Laboratories that grow cells still fill and sample their plates by hand inside clean benches, and the work is slow and uneven.
We want to offer them a benchtop automated pipetting workstation that does this work inside the bench.

1. Volume is 250 a year, at a works cost below €7,000 each. We are an instrument maker with a machine shop. All tooling together may cost €80,000, and two fitters do the final assembly.
2. In use it must stay within 720 mm wide, 550 mm deep and 700 mm high, mains plug and operator's screen excluded. Everything together weighs at most 40 kg.
3. It needs four positions for ANSI/SLAS labware (127.76 x 85.48 mm), with every well of a 96-well plate in reach.
4. It doses 40 to 1,000 µL through one channel, with standard 90 mm disposable tips, and drops used tips into a waste bag.
5. It changes between two dispensing tools without the operator. A tool with its tips weighs up to 0.5 kg. Neither tool nor head may drop when the power fails.
6. The tip must arrive within 0.3 mm and repeat within 0.1 mm. It travels at 400 mm/s along the deck's width and at 300 mm/s along its depth.
7. Dispensing tools are steam-sterilised whole at 121 °C.
8. It must find a liquid's level without touching it.
9. The bench's front screen carries two reflectors, 596 mm apart and 202 mm above the bench top. Raising the screen must stop all motion within 0.25 s, and one failed part must not leave the motors powered.
10. It runs from 100 to 240 V through an IEC 60320 lead, at no more than 150 W. Liquid spilled on the deck must not reach mains wiring.
11. The operator's touch screen stands outside the bench and has no mains plug of its own.

---

**What the plates and parked tools demand**

Four plates at 140 x 120 mm pitch fill the right of the deck; waste and tool parking take the left. From the waste position at x -130 to the last well column at 231.5 is 361.5 mm, so X gets 380. From the front well row at y -178.5 to the rear parking place at 22 is 200.5 mm, so Y gets 210. The socket must sink from 424 to 231 mm above the bench to meet a parked tool. That is 193 mm, and Z gets 200.

I assume about 7 kg moving on X, 4 kg on Y and 2.5 kg on Z.

**An arm from the rear, not a bridge**

A bridge on two side rails would fit in 720 mm and be stiffer. It would also put a leg beside the plates, where hands load them, and need a second distant rail set parallel. I choose a tower at the back with an arm reaching forward. The arm is an aluminium box, 35 x 80 mm with 5 mm walls. With 40 N at 272 mm overhang it sags 40 x 272³ / (3 x 69,000 x 779,000) = 0.005 mm.

The deck is 10 mm aluminium plate, about 7.1 kg. In steel it would weigh 21 kg and push the total past 40 kg.

**Keeping the tower from swaying**

Two 12 mm uprights carry a 30 mm thick X beam. Stopping 7 kg from 400 mm/s in 41 ms takes 68 N. Solid uprights alone, clamped at both ends, would sway 68 / 591 N/mm = 0.12 mm at every stop, and the tip would swing with them. A 2 mm chassis sheet across their backs braces them and also carries the electrics.

X runs on two 15 mm profile rails, 60 mm apart. The rear one has two blocks, 66 mm apart, for the yaw when the arm hits an end stop. I estimate 166 N m, so 166 / 0.066 = 2.5 kN a block, against 9.1 kN static rating.

A 20-tooth, 3 mm pitch pulley moves 60 mm a turn. The 1.0 N m stepper gives 1.0 / 0.00955 = 105 N holding, and I rate it at 70 N. A 0.3 N m motor would give only 31 N. Steppers with home switches cost less than servos; lost steps go unseen until the next homing.

**Y by belt, Z by screw**

Y has one 15 mm rail with two blocks and a 0.3 N m stepper, at 40 mm a turn and 32 N rated. Stopping 4 kg at 7 m/s² takes 28 N. Two 5 mm dowels, 78 mm apart, set the arm square to X. Hole positions and slip add up to 0.06 mm, which gives 0.06 / 78 x 210 = 0.16 mm over the travel.

A belt on Z would let the head fall: 25 N on a pulley of 6.4 mm radius is 160 N mm, far above a small stepper's detent. A 4 mm lead screw sees 25 x 4 / 2π = 16 N mm before friction. The same motor size is rated at 100 N there. The screw runs inside the column, a channel 38 mm square and open to the rear.

**A lock that holds without power**

The tool's crossbar seats flat on the socket. The cone above it has 0.05 mm of radial play, so it centres and cannot wedge. A bronze ring turns 90° and draws two lugs up on 5° slopes, which hold themselves at any friction above 0.09. At 0.5 N m and friction 0.15 the pull is 500 / (11.9 x 0.24 + 15.4 x 0.15) = about 97 N. The tool's 5 N and the ejector's 50 N peak stay below that, but the ejector pushes 25 mm off the axis. At its peak it tips the tool about the seat's far edge: 50 x 45 + 5 x 20 = 2,350 N mm against 97 x 20 = 1,940. Its current must be set for 40 N at most, and the seat tested.

**A tool fit for the autoclave**

A motor in each tool would have to survive steam, so the piston motor stays in the head and turns a slotted driver through a sprung blade. The tool is stainless steel, with a bronze nut, PPSU cylinder, EPDM seals and a nylon ejector sleeve. An 8.03 mm piston on a 0.8 mm pitch thread sweeps 50.6 x 21 = 1,063 µL. One full step of a 200-step motor is 0.2 µL. A linear actuator in the head pushes the sleeve that strips the tip.

An infrared sensor, 42 mm right of the tool, reads liquid levels. It is clamped in place, which saves a slide and a drive. Its focus lies about 127 mm below the lens, and a fitted tip hangs about 50 mm lower still. Levels are therefore read before a tip is taken.

**What €80,000 of tooling buys**

I allow €18,000 a mould and €3,000 an extrusion die. Three moulds, for the screen's two shells and the waste box, and five dies take €69,000. The waste box has 3° draft; the screen's cord hole is drilled afterwards, so that mould needs no slide for it. One die makes both side posts, turned end for end. Moulding the four corner pieces would cost €72,000 more, so they are printed in nylon powder, with walls of about 3 mm or more.

Arm and column are extruded with stock on their seats and then milled. Deck, beam, carriages and head plates are milled, pins and most tool parts turned, and the lock gears hobbed. Covers are laser-cut and bent, so their shapes keep to flat faces and plain bends. Rails, motors, belts, lead screw, bearings, power supply, sensors and touch panel are bought.

**Spills, stops and cables**

Inlet, supply and mains wiring sit behind the chassis and above the deck. The deck has no cable hole, and the front panel stands in a rubber channel. The operator's screen takes its power through its network cable.

Two light barriers look at the reflectors. When a beam breaks, a run line makes all controllers ramp down, X within 41 ms and 8 mm; timers then disable the drivers. A separate relay opens the motor supply after 0.2 s.

One eight-lead flat bus serves the local boards. It rolls in loops of 21.5 mm radius on X, 14.5 on Y and 25 on Z.

**Build and service**

Deck, uprights, X beam and X drive come first, then panel and electrics, carriage and arm. Column and head are built on the bench and hung on as one unit. The belts are endless and go on before their clamps; covers follow. The arm cover slides off forward and up with its leads plugged in, and taking off the rear cover opens the way to supply and main board.

**Check against the brief**

1. Cost: not costed; prices must be summed against €7,000. Two fitters for 250 a year: not shown, assembly must be timed. Steppers, shared dies, printed corners and the fixed sensor serve it.
2. Size: met, 650 x 494 x 630 mm of 720 x 550 x 700 with the head fully forward. Mass: met by estimate, 35.7 of 40 kg.
3. Labware: met. The tool's reach, x -130 to 250 and y -185 to 25, covers every well. The tightest well column passes a parked tool by 4 mm.
4. Volume: range met by stroke; dosing accuracy to be tested. Tip grip and release: to be tested.
5. Tool change: met in travel, with 7 mm of Z to spare; the head passes over the other parked tool's screw heads by only 2 mm. Holding without power is to be tested for lock and Z. Z's thread locks itself only above a friction of 0.15; if the head creeps, its motor needs a brake.
6. Speed: met by drive rating, 400 mm/s on X and 300 mm/s on Y. A 41 ms ramp takes 68 of X's 70 N, which leaves only 2 N for rail friction. X therefore brakes in 41 ms but speeds up in 60, which takes 7 x 0.4 / 0.06 = 47 N. Accuracy: to be tested. The column's dowels allow 0.06 / 52 x 200 = 0.23 mm on Y; with the arm's 0.16 on X and the socket's 0.05 that can pass 0.3, so the controller must correct both angles. The socket's play alone can use up the 0.1 mm of repeat, and must shrink. At a well's floor the tip is 410 mm below a Y rail whose blocks are 59.5 mm apart, so play there grows sevenfold.
7. Steam: to be tested, above all the nylon sleeve and identity chip.
8. Level: to be tested, and only without a tip. Parked tools and their posts keep the sensor from the left columns of the left rear plate, and a tool on the head would hit the waste box when the sensor reads the first column of the left front one. The left rear place therefore holds the tips, which every run needs and which have no level, and the tube rack stands in the right rear one. Levels are read with both tools parked, at the cost of a tool change.
9. Stop: to be tested, with faults put in. X is meant to stop in 41 ms, and the second channel cuts the motor supply after 0.2 s. Should the run line stay live, X coasts on from there, for a stop by 0.25 s takes 7 x 0.4 / 0.05 = 56 N; whether it then needs a brake is to be asked of the buyer.
10. Mains: the layout meets the spill need, with the inlet 15 mm above the deck. Power is to be tested at full load.
11. Screen: met. It stands 200 mm in front of the base and takes 10 of the network cable's 12.95 W.

Other weak spots stay open. A fitted tip hangs lower than the tops of parked tools, so left of the plates the controller keeps it in front of y -60, 20 mm clear of them. The head's four M3 screws hold only 3 mm deep in the Z block; their hold in a crash must be worked out. The Y cable loop is tight and needs a life test.

design.py (build123d, millimetres) builds the pieces and their assembly, and ends with product, the parts list, where each made piece names the folder of its shop programs. Part 1 of 5:

FILE: design.py
"""Benchtop pipetting robot: a cantilevered XYZ gantry that carries exchangeable piston tools."""

import math
from functools import cache

from build123d import *

# Gantry pieces are drawn about the machine's datum (on the bench, under its middle), head and tool
# pieces about the tool axis at the top of the crossbar, pieces that repeat about their own seat.

# ---------------------------------------------------------------- sizes

SHEET = 1.5  # covers and brackets
SKIRT = 2  # skirts and chassis
BOARD = 1.6
RELIEF = 1.5  # behind a turned thread
TIGHT = 0.01  # of the holes that hold pins and bearings
EDGE_WIDE, EDGE_HIGH = 2.5, 1.5  # milled shoulders that rails and blocks are set against

# Base
FRONT, BACK, REAR = -240, 190, 240  # front edge, back of the posts, back of the rear cover
BASE_HALF, BASE_LOW = 319, 20
DECK_TOP, DECK_UNDER, DECK_HALF = 105, 95, 316.5
CORNER_X, CORNER_Y, CORNER_LUG, CORNER_LEAN = 268, -213, 296, 1.5
BAR_X, BAR_WIDE, BAR_LOW, BAR_FRONT = 250, 25, 55, -220
FOOT_Y = (-203, 144)
SLAS, SLAS_CORNER = (127.76, 85.48), 3.18  # ANSI/SLAS 1 footprint
SLAS_FLANGE, SLAS_INSET = 2.41, 1.27  # ANSI/SLAS 3, the short flange
WELL_PITCH = 9  # ANSI/SLAS 4
NESTS = [(x, y) for y in (-147, -27) for x in (42, 182)]  # in a plate's first column the tool passes the one that is parked beside it
PIN_D, PIN_SEAT, PIN_ALONG, GUIDE_PLAY = 7, 4, (56, 35), 1  # four pins are the datum; the front one only guides, and passes a plate 86.4 wide
CLIP_SHEET, CLIP_NOSE, CLIP_TOP, CLIP_BACK, CLIP_SCREW_AT, CLIP_FREE = 0.3, (-1.25, 1.7), 14, 6.5, 13, 13  # free, the nose stands 2.7 further in: 7 N
WASTE_AT, WASTE_RIM, WASTE_HIGH, WASTE_SUNK, WASTE_DRAFT, WASTE_COLLAR = (-158, -160), (214, 166), 83, 2, 3, 4.5
SHALLOW_THREAD = 5.1  # of the bar and front skirt screws, so that the waste box's recess over them stays tight
WASTE_STOP_AT = (-256, -225)  # a screw head at the box's front left corner
PARKING, PARK_SPAN, PARK_HIGH = [(-101, 22), (-54, -22)], 112, 120  # a tool is taken up with 7 of the Z stroke to spare
PARK_SPIGOT = (8, 4)  # locates a post in the deck
PARK_PINS = (4, 6)  # front and rear: a tool parks one way round only
GAUGE_AT, GAUGE_D, GAUGE_FOOT, POST_D = (260, 6), 13, 11, 10
BUMPER_AT = (-226, 58)  # on the left corner's side

# Tower
TOWER_FACE, TOWER_HALF, PANEL_HALF = 100, 320, 285
PANEL_TOP, SLOT_TOP, FASCIA_TOP, TOP = 457, 607, 621, 630
POST_TOP, POST_WALL, POST_STEP = 570, 3, 313
PORTS = [(308.5, 107.5), (310, 182.5)]
EYE_X, EYE_Z, EYE_Y = 298, 202, 116  # light barrier
UPRIGHT, UPRIGHT_Y, DOWEL_Y = 12, (104, 186), 132
BEAM_UNDER, BEAM_TOP, BEAM_BACK, BEAM_END = 426, 456, 196, 315
PAN_HALF, PAN_Z = 287, (106, 606)
PANEL_GROOVE, SEAL_WALL = (3.5, 4), 1  # the panel stands in a rubber channel in the deck
SUPPLY_AT, SUPPLY_SIZE, SUPPLY_HOLES = (-140, 232), (159, 97, 30), (110, 66)
MAINS_AT, INLET_Y, INLET_HALF, INLET_FOOT = (-188, 135), REAR - 2, 32, 44  # all mains wiring lies behind the chassis, above the deck
INJECTOR_AT, INJECTOR_SIZE, INJECTOR_HOLES, INJECTOR_PORT = (153, 155), (76, 85, 26), 50, 15
MAIN_AT, MAIN_BOARD = (40, 162), (130, 100)
CHASSIS_HOLE, CHASSIS_HOLE_D, HATCH_AT = (140, 240), 22, (-68, 143)
INLET_EARTH, ONWARD_EARTH, COVER_EARTH, PANEL_EARTH, DECK_EARTH, WASHER = (-122, 150), (-122, 124), (-85, 150), (-60, 140), (-80, 160), 0.8
SLOT_BACK = 227
RIBBON_Y, RIBBON_X, RIBBON_LOOP = 212, (-146, 48), 72  # at the end of its travel the loop has 12 in hand
RIBBON_THICK, RIBBON_GAP = 1.2, (10.6, 1)  # a clamp squeezes its flat cable by 0.2
RIBBON_CLAMP, CLAMP_PITCH, TAB_CLAMP, TAB_END = (8, 23, 3.5), 16, 12, 20

# Profile rails: width, height, hole pitch; block width, length, height, hole square, thread depth
RAIL_15 = (15, 10, 40, 32, 58.8, 16, 25, 4)  # MGN15H
RAIL_12 = (12, 8, 25, 27, 45.4, 13, 20, 3.5)  # MGN12H
NEMA_17, NEMA_17_HOLES, NEMA_17_PILOT = 42.3, 31, 22
NEMA_23, NEMA_23_HOLES, NEMA_23_PILOT = 56.4, 47.14, 38.1
TEETH = 20  # on both belt pulleys and their idlers
SPACER = 3  # between the idlers' inner rings
SWITCH_HOLES = 19
STOP_SIDE, STOP_HIGH, BUFFER_LONG, OVERRUN = 12, 26, 8, 0.3  # at full speed X presses its buffer in by 1.8, Y by 1
STOP_REACH = BUFFER_LONG + OVERRUN + STOP_SIDE / 2

# X axis
X_TRAVEL = 380
X_RAIL_Y, X_RAIL_FROM, X_RAIL_LONG, X_RAIL_END, X_BLOCK_X = (120, 180), -275, (442, 510), 10, -244
X_WHEELBASE = 66  # the rear rail's two blocks take the yaw of a hit on the end stop, 166 N m, with 2.5 kN each of their 9.1
X_BLOCKS = [(X_BLOCK_X, X_RAIL_Y[0]), (X_BLOCK_X, X_RAIL_Y[1]), (X_BLOCK_X + X_WHEELBASE, X_RAIL_Y[1])]
X_BELT_Y, X_BELT_Z, X_BELT_WIDE, X_BELT_BACK, X_PITCH = 150, 461, 15, 1.3, 3
X_MOTOR_X, X_MOTOR_Z, X_IDLER_X, CHANNEL_Z, CHANNEL_Y, TENSIONER = 286, 444, -297, 450, (133.5, 163), 26
X_PULLEY_R = 9.17  # GT3, 20 teeth
X_SWITCH_AT, LIFT = (-290.5, 124), 12
CARRIAGE_Z = (BEAM_TOP + RAIL_15[5], BEAM_TOP + RAIL_15[5] + 10)
CARRIAGE_RIGHT, CARRIAGE_END, X_STOP_Y = -180, -146, (170.5, 186)  # it ends further right over the rear rail
X_CLAMP_X, X_CLAMP_Y = (-178, -140), X_BELT_Y - X_PULLEY_R
BOX_X, BOX_Y, BOX_TOP, BOX_SHEET = (-176, -68), (119, 175), 520, 1  # at the end of its travel the box runs in between the right post's screw ports
BOX_FLOOR = CARRIAGE_Z[1] + LIFT
AXIS_BOARD = (56, 52)

# Arm and Y axis
ARM_X, ARM_FRONT, ARM_Z = (-282.5, -177), -230, (483, 597)
LIP_X, LIP_Z, WINDOW_Y, WINDOW_TOP = -159, 588, (-200, 85), 549
GROMMET_AT, STAY_AT = (184, 546), (168, 579)
TUBE_X, TUBE_Y, TUBE_TOP, TUBE_WALL = (-281, -246), (-226, 194), 562, 5
Y_RANGE = (-20, 190)
Y_RAIL_Z, Y_RAIL_FROM, Y_RAIL_LONG, Y_RAIL_END, Y_BLOCK_Y = 518, -211, 330, 27, (-160, -100.5)
Y_BELT_X, Y_BELT_Z, Y_BELT_WIDE, Y_BELT_BACK, Y_PITCH = -238, 551, 9, 1, 2
Y_MOTOR_Y, Y_MOTOR_X, Y_IDLER_Y, Y_BRACKET = 152, -222, -214, 3
Y_PULLEY_R = 6.11  # GT2, 20 teeth
Y_SWITCH_AT = (126, 495)
SLIDE_X, SLIDE_Y, SLIDE_Z = (TUBE_X[1] + RAIL_15[5], TUBE_X[1] + RAIL_15[5] + 10), (-183, -62), (487, 549)
Y_CLAMP_Y, Y_CLAMP_Z, Y_CLAMP_TOP = (-112, -82), Y_BELT_Z + Y_PULLEY_R, 563
Y_LOOP_X, Y_LOOP_TOP, Y_LOOP_Y = sum(TUBE_X) / 2, 592, (-150, 100)  # the flat cable rolls on the beam at R14.5, with 29 in hand
X_GROOVE, Y_GROOVE = (2, 1.2), (1.5, 0.8)  # width and depth, for the belts' teeth

# Column and Z axis
COLUMN, COLUMN_FRONT, COLUMN_Z, COLUMN_WALL, COLUMN_WEB = 38, -170, (287, 553), 6, 4
COLUMN_X = (SLIDE_X[1], SLIDE_X[1] + COLUMN)
SCREW_AT, Z_LEAD, Z_TRAVEL = (SLIDE_X[1] + COLUMN / 2, -150), 4, 200
Z_RAIL_Y, Z_RAIL_FROM, Z_RAIL_LONG, Z_RAIL_END, Z_BLOCK_Z = -162, 291, 256, 15, 521
OIL_HOLE = (4, 390)  # right of the column's middle, and its height
HOUSING_Z, HOUSING_BACK, Z_BEARING_Z = (513, 559), -134, (514, 521)
NUT_Z, NUT_HOLES, Z_SWITCH_Z, Z_FLAG_Y, CARRIER_BACK = (496, 507), 20, 517.5, -125.5, -113.5
Z_LOOP_Y, Z_LOOP_Z, Z_CLAMP_Z, CLAMP_EAR = -106, 412, (462, 539), (12, 5)  # the flat cable rolls behind the column at R25, with 23 in hand
HOUSING_PLAY = 0.03  # on each side, in the column's milled channel

# Head, about the tool axis
TOOL_AT = (-130, -165, 424)
PLATE_X = (COLUMN_X[1] + RAIL_12[5] - TOOL_AT[0], COLUMN_X[1] + RAIL_12[5] - TOOL_AT[0] + 8)
PLATE_Y, PLATE_TOP, FLOOR_Z, LOCK_Z = (-55, 58), 122, (47, 55), (70, 80)
PLATE_RELIEF = (36, 52)  # its lower rear corner clears the tool in the other parking slot
PAD_Z, PAD_HIGH, CARRIER_PLAY = (62, 104), 2, 0.1  # the pads that hold the nut carrier between them
FLOOR_DOWELS, SOCKET_DOWELS, LOCK_DOWELS = (-34, 30), [(0, -20.2), (0, 20.2)], [(-8, -44), (22, 44)]
DOWEL_ZONE, DOWEL_SLIP = 0.02, 0.02  # dowel holes in arm, column and head: their position, and the oversize reamer of the piece that slips on
HOOD_X, HOOD_Y, HOOD_Z, HOOD_ROUND, HOOD_NOTCH = (-45, 58), (-64, 65), (48, 177), 20.5, (-27, 155)
SOCKET_R, SOCKET_FLAT, RING_D = 23.5, -20, 34
SEAT_R, CONE_PLAY = 20, 0.05  # the crossbar seats on the socket's face; the cone only centres, and cannot wedge
SENSOR_X, SENSOR_D, SENSOR_Z, CLAMP_Z = 42, 20, (5, 66), (13, 23)  # at a tool change its mouth stays 131 over the deck
SENSOR_BORE, LENS_Z, PICKUP_Z = 12, 11, 40
LENS_D, APERTURE, FLARE_Z = 18, 17, 23  # the bore flares toward the lens, so that light comes back from a liquid that leans by 3 degrees
MODULE, BACKLASH, RING_TEETH, PINION_TEETH, GEAR_Z = 0.8, 0.08, 50, 30, (64, 69.5)
PINION_Y, LOCK_MOTOR_Z, LOCK_MOTOR_LONG, LOCK_TURN = MODULE * (RING_TEETH + PINION_TEETH) / 2, 76, 56, 90
STOP_PIN_Z, STOP_PIN_ANGLE, KEY_Y, CONTACT_AT = 30.5, -128, -20.8, (8.5, 31)
CLAW_X, CLAW_WIDE, RAMP, RAMP_X = 10.8, 10, 5, 9.8  # the ring draws the tool in by 0.02 a degree, and locks itself
HOME_EAR, HOME_Z, HOME_WAY, HOME_LEAD_Y = (6.5, -8.2), (49, 52), 74, -10  # the position pin passes right through the fork
HUB_Z, BLADE_Z, BLADE, BLADE_WIDE, BLADE_PIN_Z, BLADE_LIFT, PISTON_SHAFT = (53, 69.5, 76), (49, 57.5), 2, 8, 55.5, 3.3, 15
BLADE_SPRING_D, BLADE_SPRING_WIRE, BLADE_SPRING_FREE = 4.5, 0.3, 10  # 1 N at full lift, too little to drag the spindle round
EJECT_X, EJECT_STROKE, PUSH_ROD_TOP = -25, 8, 112
HEAD_CABLE_AT = ((-10, 44), (-18, 46))  # in floor and lock plate
HEAD_BOARD, HEAD_BOARD_AT, HEAD_BRACKET_X = (72, 64), (8, 124), 52

# Single-channel tool, 40 to 1000 microlitres
CROSSBAR, ID_SUNK = (13, 126, 6), 0.3
CONE_R, CONE_HIGH, BARREL_R, BARREL_TOP, NECK_R = (18, 13.75), 16.5, 13.5, 27, 9.75
LUG_R, LUG_WIDE, LUG_Z, NECK_TOP = 13, 8, (33.5, 38), 33.1
SHANK_BORE, GROOVE, GROOVE_R, FEELER_Y = 11, 4, 8.6, -6.7
PISTON_D, PISTON_LONG, STROKE, SPARE_STROKE, SPINDLE_PITCH, WING_Z = 8, 57, 21, 2, 0.8, (22, 34)  # sweeps 1160 microlitres in all
PISTON_SPRING_D, PISTON_SPRING_WIRE, PISTON_SPRING_FREE, PISTON_SPRING_Z = 10.5, 0.9, 72, -20  # 12 to 22 N keep nut and bearing on one flank against the seal's drag
CROWN, CROWN_CAP, DRIVER_SCREW_Z = 4, 1, 45.3
CYLINDER_THREAD, CYLINDER_FLOOR, DRIVER_SLOT = (16, 1), -52, (2.2, 3.5)
# The groove's flanks clamp the metering seal by 11%, so that it can neither shift nor roll. It bears on the piston by its own 5% of stretch,
# in silicone grease, and drags with 2 N, or 5 N at break-out
SEAL, SEAL_GROOVE = (7.5, 1.5), (11.3, 1.3)
SEAL_Z, SLEEVE_END, TIP_MOUTH, CONE_END, TIP_LONG, TIP_FALL = -22.5, -75, -77, -87, 90, 150
CONE_SEAL_Z, CONE_GROOVE, CONE_NOSE, TIP_PLAY = -81.5, (4.2, 1.3), 1.6, 0.015  # an O-ring holds the tip, with 10 to 18 N
AIR_WAY, AIR_STEP_Z = (2.5, 5), -60
EJECT_HEAD_Z = (14, 17)  # the ejector pin's head
SPRING_D, SPRING_WIRE, SPRING_COILS, SPRING_FREE = 6, 0.5, 10, 22  # 1.6 to 4.3 N and 207 to 538 MPa over the ejector's stroke, for millions of strokes
SPRING_SEAT_D, SPRING_SUNK = 6.5, 3  # the spring stands in a counterbore of the crossbar, and stays 2.5 clear of solid
SPRING_FITTED = EJECT_HEAD_Z[0] + SPRING_SUNK
EJECT_PIN_D, EJECT_PIN_RELIEF, EJECT_PIN_SLOT = 4, (2.3, 1), (1.5, 1.2)

# Sockets, each about its board's middle
MAIN_PLUGS = {"supply": (-50, 41), "motor": (-30, 42), "switch": (-12, 42), "bus": (12, 42), "left barrier": (31, 42), "right barrier": (48, 42), "tablet": (-30, -43), "injector": (-55, -33), "USB": (0, -38)}
AXIS_PLUGS = {"bus": (-9, 16), "onward": (-9, -19), "motor": (13, -19), "switch": (11, 20)}
HEAD_PLUGS = {"bus": (-18, 26), "piston": (0, 26), "ejector": (20, 26), "lock": (-32, 8), "identity": (-22, -25), "confocal": (0, -25), "home": (20, -25)}
PLUG_HIGH, RJ45_PEGS = 7, 11.43

# Labware and tablet
HOLDER_HIGH, HOLDER_POST, HOLDER_PIN, TRAY_HIGH, TIP_COLUMNS = 92, 12, 5.5, 8, range(3, 12)
RACK_HIGH, RACK_PITCH, RACK_NOTCH, TONGUE, RACK_PLAY = 100, 17.5, (6, 5), 4, 0.1
TABLET_AT, TABLET, TABLET_TILT, SCREEN = (122, -599, 0), (280, 160), 20, (224, 120)
TABLET_WALL, TABLET_SEAM, TABLET_LAND, TABLET_FLOOR = 2.5, -8, 1.5, -15.5
TABLET_ROUND, TOE_ROUND, RIB_ROUND = TABLET_WALL / 2, 1, 0.5  # inside the base's corners, whose outside has one wall more; at its toes; at the roots of its ribs
TABLET_FOOT, TOE_AT, TABLET_FEET = 3, (100, 17), [(100, 22.8), (120, 132)]

X, Y, Z = Vector(1, 0, 0), Vector(0, 1, 0), Vector(0, 0, 1)
CUT = Mode.SUBTRACT
SIDES = (-1, 1)
PITCH = {2: 0.4, 2.5: 0.45, 3: 0.5, 4: 0.7, 5: 0.8, 6: 1, 8: 1.25}
CLEARANCE = {2: 2.4, 2.5: 2.9, 2.9: 3.4, 3: 3.4, 4: 4.5, 5: 5.5, 6: 6.6}
CAP_HEAD = {2: 3.8, 2.5: 4.5, 3: 5.5, 4: 7, 5: 8.5, 6: 10}

# ---------------------------------------------------------------- sketches and features


def outline(*corners):
    """A sketch through corners (u, v); a third number rounds that corner."""
    with BuildSketch() as sketch:
        Polygon(*[c[:2] for c in corners], align=None)
        for u, v, radius in (c for c in corners if len(c) == 3 and c[2]):
            fillet(sketch.vertices().sort_by_distance((u, v, 0))[0], radius)
    return sketch.sketch


def rect(u0, u1, v0, v1, radius=0):
    (u0, u1), (v0, v1) = sorted((u0, u1)), sorted((v0, v1))
    return outline((u0, v0, radius), (u1, v0, radius), (u1, v1, radius), (u0, v1, radius))


def pad(wide, high, radius=0, at=(0, 0)):
    return rect(at[0] - wide / 2, at[0] + wide / 2, at[1] - high / 2, at[1] + high / 2, radius)


def discs(d, *spots):
    with BuildSketch() as sketch, Locations(*(spots or [(0, 0)])):
        Circle(d / 2)
    return sketch.sketch


def slots(long, wide, angle, *spots):
    with BuildSketch() as sketch, Locations(*spots):
        SlotOverall(long, wide, rotation=angle)
    return sketch.sketch


def hexagon(flats):
    with BuildSketch() as sketch:
        RegularPolygon(flats / 2, 6, major_radius=False)
    return sketch.sketch


def folded(t, *path, radius=None):
    """The section of a bent sheet, whose thickness lies left of the path; a third number is that bend's inner radius."""
    spots = [Vector(p[:2]) for p in path]
    lefts = [Z.cross(b - a).normalized() for a, b in zip(spots, spots[1:])]
    near, far = [], []
    for point, spot, before, after in zip(path, spots, lefts[:1] + lefts, lefts + lefts[-1:]):
        other, turn = spot + (before + after) * (t / (1 + before.dot(after))), before.cross(after).Z
        r = point[2] if len(point) == 3 else radius or t
        radii = (0, 0) if abs(turn) < 1e-6 else (r + t, r) if turn > 0 else (r, r + t)
        near.append((spot.X, spot.Y, radii[0]))
        far.append((other.X, other.Y, radii[1]))
    return outline(*near, *far[::-1])


def gear(teeth):
    """Involute spur gear, 20 degrees, with a tooth on +x."""
    pitch_r = MODULE * teeth / 2
    base, root, tip = pitch_r * math.cos(math.radians(20)), pitch_r - 1.25 * MODULE, pitch_r + MODULE
    roll = lambda r: math.tan(a := math.acos(min(base / r, 1))) - a
    half = lambda r: math.pi / 2 / teeth - BACKLASH / 2 / pitch_r + roll(pitch_r) - roll(r)
    spot = lambda r, a: (r * math.cos(a), r * math.sin(a))
    with BuildSketch() as sketch:
        with BuildLine():
            for a in (2 * math.pi * k / teeth for k in range(teeth)):
                ThreePointArc(*[spot(r, a - half(r)) for r in (root, pitch_r, tip)])
                ThreePointArc(*[spot(tip, a + s * half(tip)) for s in (-1, 0, 1)])
                ThreePointArc(*[spot(r, a + half(r)) for r in (tip, pitch_r, root)])
                ThreePointArc(spot(root, a + half(root)), spot(root, a + math.pi / teeth), spot(root, a + 2 * math.pi / teeth - half(root)))
        make_face()
    return sketch.sketch


def prism(axis, sketch, start, end, mode=Mode.ADD):
    """Extrudes a sketch along an axis. Its u, v are y, z along "X"; x, z along "Y"; x, y along "Z"."""
    plane, way = {"X": (Plane.YZ.offset(start), X), "Y": (Plane.XZ.offset(-start), Y), "Z": (Plane.XY.offset(start), Z)}[axis]
    extrude(plane * sketch, abs(end - start), dir=way * math.copysign(1, end - start), mode=mode)


def turned(*profile, at=(0, 0), mode=Mode.ADD):
    """Revolves corners (radius, z) about an upright axis."""
    revolve(Pos(*at) * (Plane.XZ * outline(*profile)), Axis((*at, 0), Z), mode=mode)


def facing(point, way, across=None):
    """The place whose z points this way."""
    return Plane(point, x_dir=across, z_dir=way).location


def holes(d, depth, way, *mouths):
    with Locations(*[facing(p, way) for p in mouths]):
        Cylinder(d / 2, depth, align=(Align.CENTER, Align.CENTER, Align.MIN), mode=CUT)


def tapped(d, depth, way, *mouths):
    """Blind threads; the tap drill runs on for two pitches."""
    holes(d, depth, way, *mouths)
    holes(d - PITCH[d], depth + 2 * PITCH[d], way, *mouths)


def square(side, u=0, v=0, other=None):
    return [(u + a * side / 2, v + b * (other or side) / 2) for a in SIDES for b in SIDES]


def board_holes(size, u=0, v=0):
    return square(size[0] - 8, u, v, size[1] - 8)


def rail_holes(rail, long, end):
    return [end + k * rail[2] for k in range(int((long - end - 5) // rail[2]) + 1)]


def thread(d, start, end, male=False, pitch=None):
    return {"male": male, "d": d, "pitch": pitch or PITCH[d], "from": list(start), "to": list(end)}


# ---------------------------------------------------------------- screws

CAP, BUTTON, SUNK, GRUB, TAPPING = "ISO4762", "ISO7380", "ISO10642", "ISO4026", "TAPPING"


@cache
def make_screw(kind, d, length):
    lead = 0.12 * d
    shank = [(0, -length), (d / 2 - lead, -length), (d / 2, lead - length)]
    head, top = {
        CAP: ([(d / 2, 0), (CAP_HEAD.get(d, 0) / 2, 0), (CAP_HEAD.get(d, 0) / 2, 0.9 * d), (0.45 * CAP_HEAD.get(d, 0), d)], d),
        BUTTON: ([(d / 2, 0), (0.95 * d, 0), (0.95 * d, 0.08 * d), (0.75 * d, 0.38 * d), (0.42 * d, 0.55 * d)], 0.55 * d),
        SUNK: ([(d / 2, -0.62 * d), (1.12 * d, 0)], 0),
        GRUB: ([(d / 2, 0)], 0),
        TAPPING: ([(d / 2, 0), (0.95 * d, 0), (0.95 * d, 0.48 * d), (0.62 * d, 0.83 * d)], 0.83 * d),
    }[kind]
    with BuildPart() as screw:
        turned(*shank, *head, (0, top))
        prism("Z", hexagon(d * {CAP: 0.8, GRUB: 0.5}.get(kind, 0.62)), top, top - 0.45 * d, CUT)
    return screw.part


class Screws:
    """A set of like screws. They point one way, bear on their seats, and pass through the grip before their thread holds."""

    def __init__(self, name, kind, d, length, way, grip, seats, frames=(Location(),)):
        self.name, self.kind, self.d, self.length, self.way, self.grip = name, kind, d, length, way, grip
        self.seats, self.frames = [Vector(p) for p in seats], frames
        self.mouths = [p + way * grip for p in self.seats]
        self.names = [f"{name}-{k + 1}" for k in range(len(seats) * len(frames))]
        self.bought = f"{kind} {'' if kind == TAPPING else 'M'}{d}x{length}"

    def clearance(self, sunk=0, only=slice(None)):
        """The holes that they pass, with a counterbore so deep."""
        seats = self.seats[only]
        holes(CLEARANCE[self.d], self.grip, self.way, *seats)
        if sunk:
            holes(CAP_HEAD.get(self.d, 5.5) + 1, sunk, -self.way, *seats)
        if self.kind == SUNK:
            with Locations(*[facing(p, self.way) for p in seats]):
                Cone(1.12 * self.d, self.d / 2, 0.62 * self.d, align=(Align.CENTER, Align.CENTER, Align.MIN), mode=CUT)

    def thread(self, through=0, only=slice(None)):
        """The holes that they hold in: tapped through a wall so thick, or blind."""
        mouths, held = self.mouths[only], self.length - self.grip
        if self.kind == TAPPING:
            holes(0.8 * self.d, through or held + 1.5, self.way, *mouths)
        elif through:
            holes(self.d, through, self.way, *mouths)
        else:
            tapped(self.d, math.ceil(2 * held + 3 * PITCH[self.d]) / 2, self.way, *mouths)

    def copies(self):
        return [frame * facing(p, -self.way) * make_screw(self.kind, self.d, self.length) for frame in self.frames for p in self.seats]

    def of(self, frame):
        return self.names[frame * len(self.seats):(frame + 1) * len(self.seats)]

    def step(self, frame=0, only=slice(None), **more):
        way = (Location((0, 0, 0), self.frames[frame].orientation) * Pos(-self.way)).position
        return {"put": self.of(frame)[only], "from": list(way), "travel": self.length + 2, **more}


HEAD = Pos(TOOL_AT)
TOOLS = (HEAD, Pos(*PARKING[0], DECK_TOP + PARK_HIGH + CROSSBAR[2]))
DESK = Pos(TABLET_AT)
SLOPE = Pos(0, 0, 16) * Rot(TABLET_TILT, 0, 0)  # the tablet's face
NEST_PLACES = [Pos(x, y, DECK_TOP) for x, y in NESTS]
CLIP_PLACES = [nest * Pos(SLAS[0] / 2, -SLAS[1] / 2) * Rot(0, 0, -45) for nest in NEST_PLACES]
PIN_X, PIN_Y = [(side + PIN_D) / 2 for side in SLAS]
NEST_PINS = [*[(-PIN_X, s * PIN_ALONG[1]) for s in SIDES], *[(s * PIN_ALONG[0], PIN_Y) for s in SIDES], (-PIN_ALONG[0], -PIN_Y - GUIDE_PLAY)]
PIN_SPOTS = [(x + u, y + v) for x, y in NESTS for u, v in NEST_PINS]
PARK_SPOTS = [(x, y + s * PARK_SPAN / 2) for x, y in PARKING for s in SIDES]
BAR_PLACES = [Pos(s * BAR_X, 0, 0) for s in SIDES]
EYE_PLACES = [Pos(s * EYE_X, EYE_Y, DECK_TOP) * Rot(0, 0, 90 - 90 * s) for s in SIDES]
ARM_DOWELS, ARM_DOWEL_D = [(-271, 109), (-271, 187)], 5  # they set Y square to X, within 0.16 over its travel
COLUMN_DOWELS = [(SCREW_AT[1], 492), (SCREW_AT[1], 544)]
TUBE_MID = sum(TUBE_X) / 2
CHASSIS_Y, CHASSIS_BACK = UPRIGHT_Y[1], UPRIGHT_Y[1] + SKIRT
EARTH_STUDS = (  # each with the sheet that it is pressed into
    *[(facing((x, CHASSIS_Y, z), Y), SKIRT) for x, z in (INLET_EARTH, ONWARD_EARTH)],
    (facing((COVER_EARTH[0], REAR, COVER_EARTH[1]), -Y), SHEET),
    (facing((PANEL_EARTH[0], TOWER_FACE, PANEL_EARTH[1]), Y), SHEET),
)
X_BUFFERS = [facing((x, y, sum(CARRIAGE_Z) / 2), X * s) for x, y, s in zip((TUBE_X[0], CARRIAGE_END), X_STOP_Y, SIDES)]
Y_BUFFERS = [facing((sum(SLIDE_X) / 2, y, Y_RAIL_Z), Y * s) for y, s in zip(SLIDE_Y, SIDES)]
X_STOPS = [Pos(b.position.X + q + s * STOP_REACH, b.position.Y, BEAM_TOP) for b, q, s in zip(X_BUFFERS, (0, X_TRAVEL), SIDES)]
Y_STOPS = [facing((TUBE_X[1], y + q + s * STOP_REACH, Y_RAIL_Z), X, Y) for y, q, s in zip(SLIDE_Y, Y_RANGE, SIDES)]
MAIN_PLACE = facing((MAIN_AT[0], CHASSIS_Y + 8, MAIN_AT[1]), Y, -X)
Y_BOARD_AT = (-113, sum(BOX_Y) / 2)
Z_BOARD_AT = (-89, 517)
Y_BOARD_PLACE = Pos(*Y_BOARD_AT, BOX_FLOOR + 6)
Z_BOARD_PLACE = facing((SLIDE_X[1] + 5, *Z_BOARD_AT), X, -Z)

# Base and tower
BAR_SCREWS = Screws("Bar screw", CAP, 4, 25, Z, 21, [(s * BAR_X, y, DECK_UNDER - 21) for s in SIDES for y in (-170, -90, -10, 70)])
UPRIGHT_SCREWS = Screws("Upright screw", CAP, 6, 45, Z, 30, [(s * BAR_X, y, DECK_TOP - 30) for s in SIDES for y in (116, 172)])
BEAM_SCREWS = Screws("Beam screw", CAP, 6, 35, -Z, 22, [(s * BAR_X, y, BEAM_UNDER + 22) for s in SIDES for y in (116, 172)])
TRAY_SCREWS = Screws("Tray screw", BUTTON, 4, 10, Z, SHEET, [(s * BAR_X, y, BAR_LOW - SHEET) for s in SIDES for y in (-130, 94)])
FRONT_SCREWS = Screws("Front skirt screw", BUTTON, 4, 6, Z, SKIRT, [(x, -229, DECK_UNDER - SKIRT) for x in (-220, 0, 220)])
SIDE_SCREWS = Screws("Side skirt screw", BUTTON, 4, 6, Z, SKIRT, [(s * 308, y, DECK_UNDER - SKIRT) for s in SIDES for y in (-195, -120, -45)])
CORNER_SCREWS = Screws("Corner screw", BUTTON, 4, 8, Z, 3, [(s * x, y, DECK_UNDER - 3) for s in SIDES for x, y in ((277, -230), (288, -221))])
REAR_SCREWS = Screws("Rear skirt screw", BUTTON, 4, 8, -Y, SKIRT, [(s * x, BACK, z) for s in SIDES for x, z in ((BAR_X, 86), (BAR_X, 64), (306, 45))])
CLIP_SCREWS = Screws("Clip screw", BUTTON, 3, 6, -Z, CLIP_SHEET, [(clip * Pos(CLIP_SCREW_AT, 0, CLIP_SHEET)).position for clip in CLIP_PLACES])
WASTE_SCREW = Screws("Waste box stop screw", CAP, 3, 5, -Z, 0, [(*WASTE_STOP_AT, DECK_TOP)])
PARK_SCREWS = Screws("Parking post screw", CAP, 5, 16, Z, DECK_TOP - DECK_UNDER - PARK_SPIGOT[1], [(*p, DECK_UNDER) for p in PARK_SPOTS])
EARTH_SCREW = Screws("Earth screw", BUTTON, 4, 8, -Z, WASHER, [(*DECK_EARTH, DECK_TOP + WASHER)])
POST_SCREWS = Screws("Post screw", CAP, 4, 20, Z, 10, [(s * x, y, DECK_UNDER) for s in SIDES for x, y in PORTS])
EYE_FOOT_SCREWS = Screws("Barrier foot screw", BUTTON, 3, 8, -Z, SHEET, [(-18, y, SHEET) for y in (-5, 5)], EYE_PLACES)
EYE_SCREWS = Screws("Barrier screw", BUTTON, 3, 6, X, SHEET, [(-7.5, 0, EYE_Z - DECK_TOP + z) for z in (-11, 11)], EYE_PLACES)
PANEL_SCREWS = Screws("Panel screw", BUTTON, 3, 8, Y, SHEET, [(x, TOWER_FACE, 432) for x in (-279, -93, 93, 279)])
CHASSIS_SCREWS = Screws("Chassis screw", BUTTON, 4, 10, -Y, SKIRT, [(s * BAR_X, CHASSIS_Y + SKIRT, z) for s in SIDES for z in (140, 265, 390)])
SUPPLY_SCREWS = Screws("Supply screw", BUTTON, 3, 6, Y, SKIRT, [(x, CHASSIS_Y, z) for x, z in square(SUPPLY_HOLES[0], *SUPPLY_AT, SUPPLY_HOLES[1])])
INJECTOR_SCREWS = Screws("Injector screw", BUTTON, 3, 6, Y, SKIRT, [(INJECTOR_AT[0] + s * INJECTOR_HOLES / 2, CHASSIS_Y, INJECTOR_AT[1]) for s in SIDES])
INLET_SCREWS = Screws("Inlet bracket screw", BUTTON, 4, 8, -Y, 2 * SKIRT, [(MAINS_AT[0] + s * INLET_FOOT, CHASSIS_BACK + SKIRT, MAINS_AT[1]) for s in SIDES])
MAIN_SCREWS = Screws("Main board screw", BUTTON, 3, 6, -Y, BOARD, [(x, CHASSIS_Y + 8 + BOARD, z) for x, z in board_holes(MAIN_BOARD, *MAIN_AT)])
WALL_SCREWS = Screws("Slot wall screw", BUTTON, 3, 8, -Y, SHEET, [(x, BEAM_BACK + SHEET, 436) for x in (-200, 0, 200)])
PAN_SCREWS = Screws("Rear cover screw", CAP, 3, 5, -Y, SHEET, [(s * 298, BACK + SHEET, z) for s in SIDES for z in (140, 330, 520)])
CAP_SCREWS = Screws("Corner cap screw", TAPPING, 2.9, 9.5, -Y, 3.2, [(s * 297, BACK, 560) for s in SIDES])
TOP_SCREWS = Screws("Top bar screw", TAPPING, 2.9, 9.5, -Y, 3.2, [(s * 277, BACK, 613) for s in SIDES])

# X axis
X_RAIL_SCREWS = Screws("X rail screw", CAP, 3, 12, -Z, 5.5, [(X_RAIL_FROM + u, y, BEAM_TOP + 5.5) for y, long in zip(X_RAIL_Y, X_RAIL_LONG) for u in rail_holes(RAIL_15, long, X_RAIL_END)])
X_BLOCK_SCREWS = Screws("X block screw", CAP, 3, 8, -Z, 4.5, [(*p, CARRIAGE_Z[0] + 4.5) for block in X_BLOCKS for p in square(RAIL_15[6], *block)])
X_MOTOR_SCREWS = Screws("X motor screw", CAP, 4, 12, Z, 5, [(*p, X_MOTOR_Z - 5) for p in square(NEMA_23_HOLES, X_MOTOR_X, X_BELT_Y)])
X_PULLEY_SCREW = Screws("X pulley screw, thread lock", GRUB, 3, 5, -X, 0, [(X_MOTOR_X + 7.675, X_BELT_Y, X_BELT_Z - 12)])
TENSION_SCREWS = Screws("Tensioner screw", CAP, 4, 16, -Z, 8, [(x, X_BELT_Y, CHANNEL_Z) for x in (-280, -268)])
X_IDLER_SCREW = Screws("X idler screw, thread lock", CAP, 5, 25, -Z, 19, [(X_IDLER_X, X_BELT_Y, CHANNEL_Z + 19)])
X_ANVIL_SCREWS = Screws("X anvil screw", CAP, 3, 12, -Z, 6, [(x, 146, CARRIAGE_Z[0] + 6) for x in (-172, -146)])
X_CLAMP_SCREWS = Screws("X clamp screw", CAP, 3, 12, Y, 6, [(x, X_CLAMP_Y - 6, CARRIAGE_Z[0] + 3) for x in (-164, -154)])
X_SWITCH_SCREWS = Screws("X switch screw", CAP, 3, 20, -Z, LIFT + 2.5, [(X_SWITCH_AT[0], X_SWITCH_AT[1] + s * SWITCH_HOLES / 2, BEAM_TOP + LIFT + 2.5) for s in SIDES])
STOP_SCREWS = Screws("End stop screw", CAP, 6, 35, -Z, STOP_HIGH, [(0, 0, STOP_HIGH)], X_STOPS + Y_STOPS)
BOX_SCREWS = Screws("Box floor screw", CAP, 3, 20, -Z, LIFT + BOX_SHEET, [(x, y, BOX_FLOOR + BOX_SHEET) for x, y in ((-171, 158), (-147, 156), (-147, 167))])
LID_SCREWS = Screws("Box lid screw", BUTTON, 3, 6, -Y, 2 * BOX_SHEET, [(x, BOX_Y[1], 503) for x in (-171.5, -161.5)])
Y_BOARD_SCREWS = Screws("Y board screw", BUTTON, 3, 6, -Z, BOARD, [(*p, BOX_FLOOR + 6 + BOARD) for p in board_holes(AXIS_BOARD, *Y_BOARD_AT)])

# Arm and column but for the stay's and the Z rail's
TUBE_SCREWS = Screws("Arm beam screw", CAP, 6, 14, -Z, TUBE_WALL, [(TUBE_MID, y, CARRIAGE_Z[1] + TUBE_WALL) for y in (120, 150, 180)])
Y_RAIL_SCREWS = Screws("Y rail screw", CAP, 3, 10, -X, 5.5, [(TUBE_X[1] + 5.5, Y_RAIL_FROM + u, Y_RAIL_Z) for u in rail_holes(RAIL_15, Y_RAIL_LONG, Y_RAIL_END)])
Y_BLOCK_SCREWS = Screws("Y block screw", CAP, 3, 8, -X, 4.5, [(SLIDE_X[0] + 4.5, *p) for y in Y_BLOCK_Y for p in square(RAIL_15[6], y, Y_RAIL_Z)])
Y_MOTOR_SCREWS = Screws("Y motor screw", CAP, 3, 6, X, Y_BRACKET, [(Y_MOTOR_X - Y_BRACKET, *p) for p in square(NEMA_17_HOLES, Y_MOTOR_Y, Y_BELT_Z)])
Y_FOOT_SCREWS = Screws("Y bracket screw", BUTTON, 4, 10, -Z, Y_BRACKET, [(-206, Y_MOTOR_Y + s * 30, CARRIAGE_Z[1] + Y_BRACKET) for s in SIDES])
Y_PULLEY_SCREW = Screws("Y pulley screw, thread lock", GRUB, 3, 4, -Z, 0, [(Y_BELT_X + 9.5, Y_MOTOR_Y, Y_BELT_Z + 6)])
Y_IDLER_SCREW = Screws("Y idler screw, thread lock", CAP, 4, 22, -X, 17, [(TUBE_X[1] + 17, Y_IDLER_Y, Y_BELT_Z)])
Y_CLAMP_SCREWS = Screws("Y clamp screw", CAP, 3, 20, -Z, Y_CLAMP_TOP + BOX_SHEET - SLIDE_Z[1], [(-227, y, Y_CLAMP_TOP + BOX_SHEET) for y in (-104, -90)])
Y_SWITCH_SCREWS = Screws("Y switch screw", CAP, 3, 6, -X, 2.5, [(TUBE_X[1] + 2.5, Y_SWITCH_AT[0], Y_SWITCH_AT[1] + s * SWITCH_HOLES / 2) for s in SIDES])
COVER_SCREWS = Screws("Arm cover screw", BUTTON, 3, 6, X, SHEET, [(ARM_X[0], y, z) for y in (-205, 60) for z in (498, 546)])
STAY_SCREW = Screws("Arm side screw", BUTTON, 3, 6, -X, SHEET, [(ARM_X[1], *STAY_AT)])
COLUMN_SCREWS = Screws("Column screw", CAP, 4, 10, X, 5.5, [(SLIDE_X[1] - 5.5, y, z) for y in (-160, -140) for z in (494.5, 541)])
Z_BOARD_HOLES, Z_BOARD_FACE = board_holes(AXIS_BOARD[::-1], *Z_BOARD_AT), SLIDE_X[1] + 5 + BOARD
Z_BOARD_SCREWS = Screws("Z board screw", BUTTON, 3, 12, -X, 5 + BOARD, [(Z_BOARD_FACE, *p) for p in Z_BOARD_HOLES])
CLAMP_PLACES = (  # the fixed and the moving end of the X, the Z and the Y loop; the cable runs along x
    Pos(RIBBON_X[1], RIBBON_Y, CHANNEL_Z + 2), Pos(RIBBON_X[0] + TAB_CLAMP, RIBBON_Y, BOX_FLOOR + BOX_SHEET),
    facing((SLIDE_X[1], Z_LOOP_Y, Z_CLAMP_Z[0]), X, Z), facing((TOOL_AT[0] + PLATE_X[0], Z_LOOP_Y, Z_CLAMP_Z[1]), -X, Z),
    facing((Y_LOOP_X, Y_LOOP_Y[1], TUBE_TOP), Z, Y), facing((Y_LOOP_X, sum(Y_CLAMP_Y) / 2, Y_LOOP_TOP), -Z, Y),
)
CLAMP_SEATS = [(0, s * CLAMP_PITCH / 2, RIBBON_CLAMP[2]) for s in SIDES]
CLAMP_MOUTHS = [[(place * Pos(*seat[:2])).position for seat in CLAMP_SEATS] for place in CLAMP_PLACES]
CLAMP_SCREWS = Screws("Cable clamp screw", BUTTON, 3, 8, -Z, RIBBON_CLAMP[2], CLAMP_SEATS, CLAMP_PLACES[:5])
LOOP_SCREWS = Screws("Loop clamp screw", BUTTON, 3, 6, -Z, RIBBON_CLAMP[2], CLAMP_SEATS, CLAMP_PLACES[5:])
Z_RAIL_SCREWS = Screws("Z rail screw", CAP, 3, 8, -X, 3.5, [(COLUMN_X[1] + 3.5, Z_RAIL_Y, Z_RAIL_FROM + u) for u in rail_holes(RAIL_12, Z_RAIL_LONG, Z_RAIL_END)])
Z_MOTOR_SCREWS = Screws("Z motor screw", CAP, 3, 6, Z, 2.5, [(*p, HOUSING_Z[1] - 2.5) for p in square(NEMA_17_HOLES, *SCREW_AT)])
HOUSING_SCREWS = Screws("Z housing screw", SUNK, 3, 10, Y, COLUMN_WEB, [(SCREW_AT[0] + s * 9, COLUMN_FRONT, 520) for s in SIDES])
Z_FOOT_SCREWS = Screws("Column foot screw", SUNK, 2.5, 12, X, COLUMN_WALL, [(COLUMN_X[0], y, COLUMN_Z[0] + 4) for y in (-160, -140)])
NUT_SCREWS = Screws("Z nut screw", SUNK, 3, 10, -Z, 4, [(SCREW_AT[0], SCREW_AT[1] + s * NUT_HOLES / 2, NUT_Z[1] + 4) for s in SIDES])
COUPLING_SCREWS = Screws("Coupling screw, thread lock", GRUB, 3, 6, -Y, 0, [(SCREW_AT[0], SCREW_AT[1] + 8, z) for z in (537, 548)])
Z_SWITCH_SCREWS = Screws("Z switch screw", CAP, 3, 6, -Y, 2.5, [(SCREW_AT[0] + s * SWITCH_HOLES / 2, HOUSING_BACK + 2.5, Z_SWITCH_Z) for s in SIDES])
FLAG_PLACES = (
    facing((TUBE_X[0], X_SWITCH_AT[1], sum(CARRIAGE_Z) / 2), -X, Y),
    facing((SLIDE_X[0], SLIDE_Y[1] - 4.5, Y_SWITCH_AT[1]), -X, Z),
    facing((SCREW_AT[0], Z_FLAG_Y, NUT_Z[1]), Z, X),
)
FLAG_SCREWS = Screws("Flag screw", CAP, 2, 5, -Z, BOX_SHEET, [(x, 0, BOX_SHEET) for x in (14, 19)], FLAG_PLACES)
SWITCH_PLACES = (
    facing((*X_SWITCH_AT, BEAM_TOP + LIFT), Z, Y),
    facing((TUBE_X[1], *Y_SWITCH_AT), X, Z),
    facing((SCREW_AT[0], HOUSING_BACK, Z_SWITCH_Z), Y, X),
)

# Head and tool
Z_BLOCK_SCREWS = Screws("Z block screw", CAP, 3, 8, -X, 5, [(PLATE_X[0] + 5, *p) for p in square(RAIL_12[6], Z_RAIL_Y - TOOL_AT[1], Z_BLOCK_Z - TOOL_AT[2])], (HEAD,))
CARRIER_SCREWS = Screws("Nut carrier screw", CAP, 3, 10, -X, 4.5, [(PLATE_X[0] + 4.5, y, sum(NUT_Z) / 2 - TOOL_AT[2]) for y in (38.5, 47.5)], (HEAD,))
FLOOR_SCREWS = Screws("Head floor screw", CAP, 4, 12, X, 4, [(PLATE_X[0] + 4, y, sum(FLOOR_Z) / 2) for y in (-45, -22, 20)], (HEAD,))
LOCK_SCREWS = Screws("Lock plate screw", CAP, 4, 16, X, 8, [(PLATE_X[0], y, sum(LOCK_Z) / 2) for y in (-45, -28)], (HEAD,))
PILLAR_SCREWS = Screws("Head pillar screw", CAP, 3, 30, -Z, LOCK_Z[1] - FLOOR_Z[1], [(34, y, LOCK_Z[1]) for y in (-42, 42)], (HEAD,))
SOCKET_SCREWS = Screws("Socket screw", CAP, 3, 14, -Z, 8, [(*p, FLOOR_Z[1]) for p in square(28.6)], (HEAD,))
SENSOR_SCREW = Screws("Sensor clamp screw", CAP, 3, 12, Y, 7, [(SENSOR_X + 17, -6, sum(CLAMP_Z) / 2)], (HEAD,))
CONTACT_SCREW = Screws("Contact block screw", CAP, 3, 10, -Z, 4.5, [(*CONTACT_AT, FLOOR_Z[0] + 4.5)], (HEAD,))
PISTON_SCREWS = Screws("Piston motor screw", CAP, 3, 10, Z, 6.5, [(*p, LOCK_Z[1] - 6.5) for p in square(NEMA_17_HOLES)], (HEAD,))
GEAR_SCREWS = Screws("Lock motor screw", SUNK, 2.5, 10, Z, LOCK_MOTOR_Z - LOCK_Z[0], [(s * 7.5, PINION_Y, LOCK_Z[0]) for s in SIDES], (HEAD,))
PINION_SCREW = Screws("Pinion screw, thread lock", GRUB, 3, 4, -Y, 0, [(0, PINION_Y + 5.5, 61)], (HEAD,))
HOME_SCREWS = Screws("Home sensor screw", CAP, 2, 25, Z, LOCK_Z[0] - HOME_Z[0], [(s * HOME_EAR[0], HOME_EAR[1], HOME_Z[0]) for s in SIDES], (HEAD,))
HUB_SCREW = Screws("Drive hub screw, thread lock", GRUB, 3, 3, -X, 0, [(5, 0, 67)], (HEAD,))
SHELF_SCREWS = Screws("Ejector shelf screw", CAP, 3, 10, -Z, 4, [(sum(PLATE_X) / 2, s * 23, PLATE_TOP + 4) for s in SIDES], (HEAD,))
EJECT_SCREWS = Screws("Ejector screw", CAP, 3, 5, -Z, 1.5, [(EJECT_X, s * 16, PLATE_TOP + 5.5) for s in SIDES], (HEAD,))
BRACKET_SCREWS = Screws("Head bracket screw", BUTTON, 3, 8, -X, SHEET, [(HEAD_BRACKET_X + SHEET, y, sum(LOCK_Z) / 2) for y in (-20, 28)], (HEAD,))
HEAD_BOARD_X = HEAD_BRACKET_X + SHEET - 6
HEAD_BOARD_PLACE = HEAD * facing((HEAD_BOARD_X, *HEAD_BOARD_AT), -X, -Y)
HEAD_BOARD_SCREWS = Screws("Head board screw", BUTTON, 3, 6, X, BOARD, [(HEAD_BOARD_X - BOARD, *p) for p in board_holes(HEAD_BOARD, *HEAD_BOARD_AT)], (HEAD,))
HOOD_SCREWS = Screws("Head cover screw", BUTTON, 3, 8, Y, SHEET, [(x, HOOD_Y[0], sum(LOCK_Z) / 2) for x in (-16, 47)], (HEAD,))
HOOD_BACK_SCREWS = Screws("Head cover rear screw", BUTTON, 3, 8, -Y, SHEET, [(x, HOOD_Y[1], sum(LOCK_Z) / 2) for x in (-4, 47)], (HEAD,))
SHANK_SCREWS = Screws("Shank screw", SUNK, 2.5, 10, Z, CROSSBAR[2], [(s * 13, 0, -CROSSBAR[2]) for s in SIDES], TOOLS)
CROWN_SCREWS = Screws("Bearing carrier screw", CAP, 2, 8, -Z, CROWN + CROWN_CAP, [(s * 7.7, 0, LUG_Z[1] + CROWN + CROWN_CAP) for s in SIDES], TOOLS)
DRIVER_SCREW = Screws("Driver screw, thread lock", GRUB, 2, 3, -Y, 0, [(0, 4.7, DRIVER_SCREW_Z)], TOOLS)
ID_SCREWS = Screws("Identity module screw", CAP, 2, 8, -X, 4, [(CROSSBAR[0] / 2 + 4, y, -CROSSBAR[2] / 2) for y in (24, 48)], TOOLS)
TABLET_SCREWS = Screws("Tablet screw", TAPPING, 2.9, 9.5, Z, TABLET_WALL, [(s * 126, y, TABLET_FLOOR) for s in SIDES for y in (24, 80, 143)], (DESK * SLOPE,))

# ---------------------------------------------------------------- base


def waste_floor(more=0):
    """The outline of the waste box at its foot."""
    lean = 14 + 2 * WASTE_HIGH * math.tan(math.radians(WASTE_DRAFT))
    return WASTE_RIM[0] - lean + 2 * more, WASTE_RIM[1] - lean + 2 * more, 20 + more

def make_deck():
    lug_x, lug_y, back = CORNER_LUG - 0.5, CORNER_Y + 2.5, BACK - SKIRT - 0.5
    right = [(lug_x, FRONT), (lug_x, lug_y, 3.5), (DECK_HALF, lug_y), (DECK_HALF, back)]
    with BuildPart() as deck:
        prism("Z", outline(*right, *[(-c[0], *c[1:]) for c in right[::-1]]), DECK_UNDER, DECK_TOP)
        prism("Z", pad(*waste_floor(1), WASTE_AT), DECK_TOP, DECK_TOP - WASTE_SUNK, CUT)
        holes(PIN_SEAT, 8, -Z, *[(*p, DECK_TOP) for p in PIN_SPOTS])
        holes(5 - 2 * TIGHT, 8, -Z, *[(s * BAR_X, DOWEL_Y, DECK_TOP) for s in SIDES])
        holes(PARK_SPIGOT[0], PARK_SPIGOT[1] + 0.5, -Z, *[(*p, DECK_TOP) for p in PARK_SPOTS])
        prism("Z", discs(5, GAUGE_AT), DECK_UNDER, DECK_TOP, CUT)
        prism("Z", slots(2 * PANEL_HALF + PANEL_GROOVE[0], PANEL_GROOVE[0], 0, (0, TOWER_FACE + SHEET / 2)), DECK_TOP, DECK_TOP - PANEL_GROOVE[1], CUT)
        prism("Z", discs(3, *[(place * Pos(p)).position for place in (Pos(0, 0, -DECK_TOP) * eye for eye in EYE_PLACES) for p in EYE_FOOT_SCREWS.mouths]), DECK_UNDER, DECK_TOP, CUT)
        for screws in (UPRIGHT_SCREWS, POST_SCREWS, PARK_SCREWS):
            screws.clearance()
        tapped(4, SHALLOW_THREAD, Z, *BAR_SCREWS.mouths, *FRONT_SCREWS.mouths)
        for screws in (SIDE_SCREWS, CORNER_SCREWS, WASTE_SCREW):
            screws.thread()
        for screws in (CLIP_SCREWS, EARTH_SCREW):
            screws.thread(DECK_TOP - DECK_UNDER)
    return deck.part


@cache
def make_base_bar():
    own = lambda screws: [(0, p.Y, BAR_LOW) for p in screws.seats if p.X > 0]
    with BuildPart() as bar:
        prism("Z", rect(-BAR_WIDE / 2, BAR_WIDE / 2, BAR_FRONT, BACK - SKIRT), BAR_LOW, DECK_UNDER)
        for screws in (BAR_SCREWS, UPRIGHT_SCREWS):
            holes(CLEARANCE[screws.d], DECK_UNDER - BAR_LOW, Z, *own(screws))
            holes(CAP_HEAD[screws.d] + 1, screws.seats[0].Z - BAR_LOW, Z, *own(screws))
        tapped(8, 20, Z, *[(0, y, BAR_LOW) for y in FOOT_Y])
        tapped(4, 10, Z, *own(TRAY_SCREWS))
        tapped(4, 7.5, -Y, *[(0, p.Y, p.Z) for p in REAR_SCREWS.mouths[:2]])
    return bar.part


def make_base_tray():  # closes the base
    with BuildPart() as tray:
        prism("Z", rect(-BAR_X - BAR_WIDE / 2, BAR_X + BAR_WIDE / 2, BAR_FRONT - 14, BACK - SKIRT - 1, 3), BAR_LOW - SHEET, BAR_LOW)
        prism("Z", discs(19, *[(s * BAR_X, y) for s in SIDES for y in FOOT_Y]), BAR_LOW - SHEET, BAR_LOW, CUT)
        prism("Z", slots(50, 4, 90, *[(x, 140) for x in range(-40, 200, 14)]), BAR_LOW - SHEET, BAR_LOW, CUT)
        TRAY_SCREWS.clearance()
    return tray.part


def make_front_skirt():
    face = FRONT + 1
    with BuildPart() as skirt:
        prism("X", folded(SKIRT, (face + 16.5, DECK_UNDER), (face, DECK_UNDER), (face, BASE_LOW)), 0.3 - CORNER_X, CORNER_X - 0.3)
        FRONT_SCREWS.clearance()
    return skirt.part


def side_skirt(side):
    """Arched underneath to let a hand under the base; its upper edge sweeps up to the post."""
    outer, front, back, sweep, low = side * BASE_HALF, CORNER_Y + 0.5, BACK - SKIRT, -20, DECK_UNDER - 2 * SKIRT
    with BuildSketch() as face:
        with BuildLine():
            ThreePointArc((front, BASE_LOW), (-20, BASE_LOW + 12), (back - 2 * SKIRT, BASE_LOW))
            Polyline((back - 2 * SKIRT, BASE_LOW), (back - 2 * SKIRT, low), (back, low), (back, DECK_TOP), (90, DECK_TOP))
            ThreePointArc((90, DECK_TOP), (40, DECK_UNDER + 3.5), (sweep, DECK_UNDER))
            Polyline((sweep, DECK_UNDER), (sweep, low - 1), (sweep - 2, low - 1), (sweep - 2, low), (front, low), (front, BASE_LOW))
        make_face()
    with BuildPart() as skirt:
        prism("X", face.sketch, outer, outer - side * SKIRT)
        prism("Y", folded(SKIRT, *[(outer, low - 5), (outer, DECK_UNDER), (outer - side * 19, DECK_UNDER)][::side]), front, sweep - 2)
        prism("Z", folded(SKIRT, *[(outer, back - 10), (outer, back), (outer - side * 21, back)][::side]), BASE_LOW + 5, low - 5)
        SIDE_SCREWS.clearance(only=slice(3, 6) if side > 0 else slice(3))
        holes(5.4, SKIRT, -Y, REAR_SCREWS.mouths[5 if side > 0 else 2])
    return skirt.part


def make_right_skirt():
    return side_skirt(1)


def make_left_skirt():
    return side_skirt(-1)


def make_rear_skirt():
    with BuildPart() as skirt:
        prism("Y", rect(-BASE_HALF, BASE_HALF, BASE_LOW, DECK_TOP, 2), BACK - SKIRT, BACK)
        REAR_SCREWS.clearance()
    return skirt.part


@cache
def make_right_corner():
    lean, wall = CORNER_LEAN, 3
    plan = lambda inset, open_=0: outline((CORNER_X - open_, FRONT - 0.5 + inset), (BASE_HALF + 0.5 - inset, FRONT - 0.5 + inset, 7 - inset), (BASE_HALF + 0.5 - inset, CORNER_Y + open_), (CORNER_X - open_, CORNER_Y + open_))
    with BuildPart() as corner:
        loft([Plane.XY.offset(BASE_LOW) * plan(lean), Plane.XY.offset(DECK_UNDER) * plan(0)])
        prism("Z", plan(0) & rect(CORNER_LUG, TOWER_HALF, FRONT - 1, CORNER_Y), DECK_UNDER, DECK_TOP + 1)
        fillet(corner.edges().group_by(Axis.Z)[-1], 1.5)
        prism("Z", plan(wall + lean, 1), BASE_LOW, DECK_UNDER - wall, CUT)
        CORNER_SCREWS.clearance(only=slice(2, 4))
    return corner.part


def mirrored(part):
    with BuildPart() as left:
        add(mirror(part, Plane.YZ, mode=Mode.PRIVATE))
    return left.part


def make_left_corner():
    return mirrored(make_right_corner())


@cache
def make_locating_pin():
    with BuildPart() as pin:
        seat = PIN_SEAT / 2 + 0.015
        turned((0, -7), (seat - 0.4, -7), (seat, -6.2), (seat, 0), (PIN_D / 2, 0), (PIN_D / 2, 7, 12), (1.3, 14), (0, 14))
    return pin.part


@cache
def make_labware_clip():
    """A hairpin of spring strip. Its nose presses the corner of a plate's flange toward the pins."""
    (x, z), top = CLIP_NOSE, CLIP_TOP - CLIP_SHEET
    with BuildPart() as clip:
        prism("Y", folded(CLIP_SHEET, (x + 1, 0.4), (x, z), (2, top), (CLIP_BACK, top), (CLIP_BACK, 0), (CLIP_SCREW_AT + 5, 0), radius=4 * CLIP_SHEET), -5, 5)
        holes(CLEARANCE[3], CLIP_SHEET, Z, (CLIP_SCREW_AT, 0, 0))
    return clip.part


def stud(d, long):
    """Corners of a threaded end under z = 0, with its relief."""
    core = d / 2 - 0.65 * PITCH[d]
    return [(0, -long), (core, -long), (d / 2, d / 2 - core - long), (d / 2, -RELIEF), (core, -RELIEF), (core, 0)]


@cache
def parking_post(pin):
    spigot, foot = PARK_SPIGOT[0] / 2 - 0.015, -PARK_SPIGOT[1]
    with BuildPart() as post:
        turned((0, foot), (spigot - 0.4, foot), (spigot, foot + 0.4), (spigot, 0), (POST_D / 2, 0), (POST_D / 2, PARK_HIGH - 0.5), (POST_D / 2 - 0.5, PARK_HIGH),
               (pin / 2, PARK_HIGH), (pin / 2, PARK_HIGH + 3), (pin / 2 - 0.8, PARK_HIGH + 7), (0, PARK_HIGH + 7))
        holes(4, POST_D, Y, (0, -POST_D / 2, PARK_HIGH - 20))  # for a tommy bar
        tapped(5, 11.5, Z, (0, 0, foot))
    return post.part


def make_parking_post():
    return parking_post(PARK_PINS[0])


def make_rear_parking_post():
    return parking_post(PARK_PINS[1])


def make_measuring_post():
    with BuildPart() as post:
        turned(*stud(5, 8), (GAUGE_D / 2, 0), (GAUGE_D / 2, GAUGE_FOOT), (4.5, GAUGE_FOOT), (2.8, 71), (2, 72), (0, 72))
    return post.part


# ---------------------------------------------------------------- tower


@cache
def make_upright():
    with BuildPart() as upright:
        prism("X", rect(*UPRIGHT_Y, DECK_TOP, BEAM_UNDER), -UPRIGHT / 2, UPRIGHT / 2)
        prism("X", slots(50, 24, 90, (145, 200), (145, 330)), -UPRIGHT / 2, UPRIGHT / 2, CUT)
        for z, way, dowel in ((DECK_TOP, Z, 5), (BEAM_UNDER, -Z, 5 - 2 * TIGHT)):
            tapped(6, 16.5, way, *[(0, p.Y, z) for p in UPRIGHT_SCREWS.seats[:2]])
            holes(dowel, 10, way, (0, DOWEL_Y, z))
        tapped(4, 9.5, -Y, *[(0, p.Y, p.Z) for p in CHASSIS_SCREWS.mouths[:3]])
    return upright.part


def make_x_beam():
    half, face, (near, far), short, edge = PANEL_HALF - 1, TOWER_FACE + SHEET, (112, 178), -303, X_RAIL_Y[1] + RAIL_15[0] / 2
    right = [(half, face), (half, near, 8.5), (BEAM_END, near), (BEAM_END, far), (half, far, 8.5), (half, BEAM_BACK)]
    left = [(-half, BEAM_BACK), (-half, far, 8.5), (short, far), (short, near - 1), (-half, near - 1, 8.5), (-half, face)]
    with BuildPart() as beam:
        prism("Z", outline(*right, *left), BEAM_UNDER, BEAM_TOP)
        prism("Z", rect(X_RAIL_FROM, X_RAIL_FROM + X_RAIL_LONG[1], edge, edge + EDGE_WIDE), BEAM_TOP, BEAM_TOP + EDGE_HIGH)  # the front rail is set by the carriage
        prism("Z", rect(-280, X_MOTOR_X, *CHANNEL_Y, 8.5), CHANNEL_Z, BEAM_TOP, CUT)
        prism("Z", rect(-BEAM_END, -257.5, X_BELT_Y - TENSIONER / 2, X_BELT_Y + TENSIONER / 2, 5.5), CHANNEL_Z - 8, BEAM_TOP, CUT)
        prism("Z", rect(X_MOTOR_X - 29.5, BEAM_END + 10, X_BELT_Y - 29.5, BEAM_BACK + 10, 5.5), BEAM_UNDER, X_MOTOR_Z, CUT)
        prism("Z", discs(NEMA_23_PILOT + 0.1, (X_MOTOR_X, X_BELT_Y)), X_MOTOR_Z, BEAM_TOP, CUT)
        BEAM_SCREWS.clearance(sunk=8)
        holes(5, 10, Z, *[(s * BAR_X, DOWEL_Y, BEAM_UNDER) for s in SIDES])
        X_MOTOR_SCREWS.thread(BEAM_TOP - X_MOTOR_Z)
        tapped(6, 10.5, -Z, *[stop.position for stop in X_STOPS])
        for screws in (X_RAIL_SCREWS, TENSION_SCREWS, X_SWITCH_SCREWS, PANEL_SCREWS, WALL_SCREWS):
            screws.thread()
    return beam.part


@cache
def make_end_stop():
    with BuildPart() as stop:
        prism("Z", pad(STOP_SIDE, STOP_SIDE), 0, STOP_HIGH)
        STOP_SCREWS.clearance()
    return stop.part
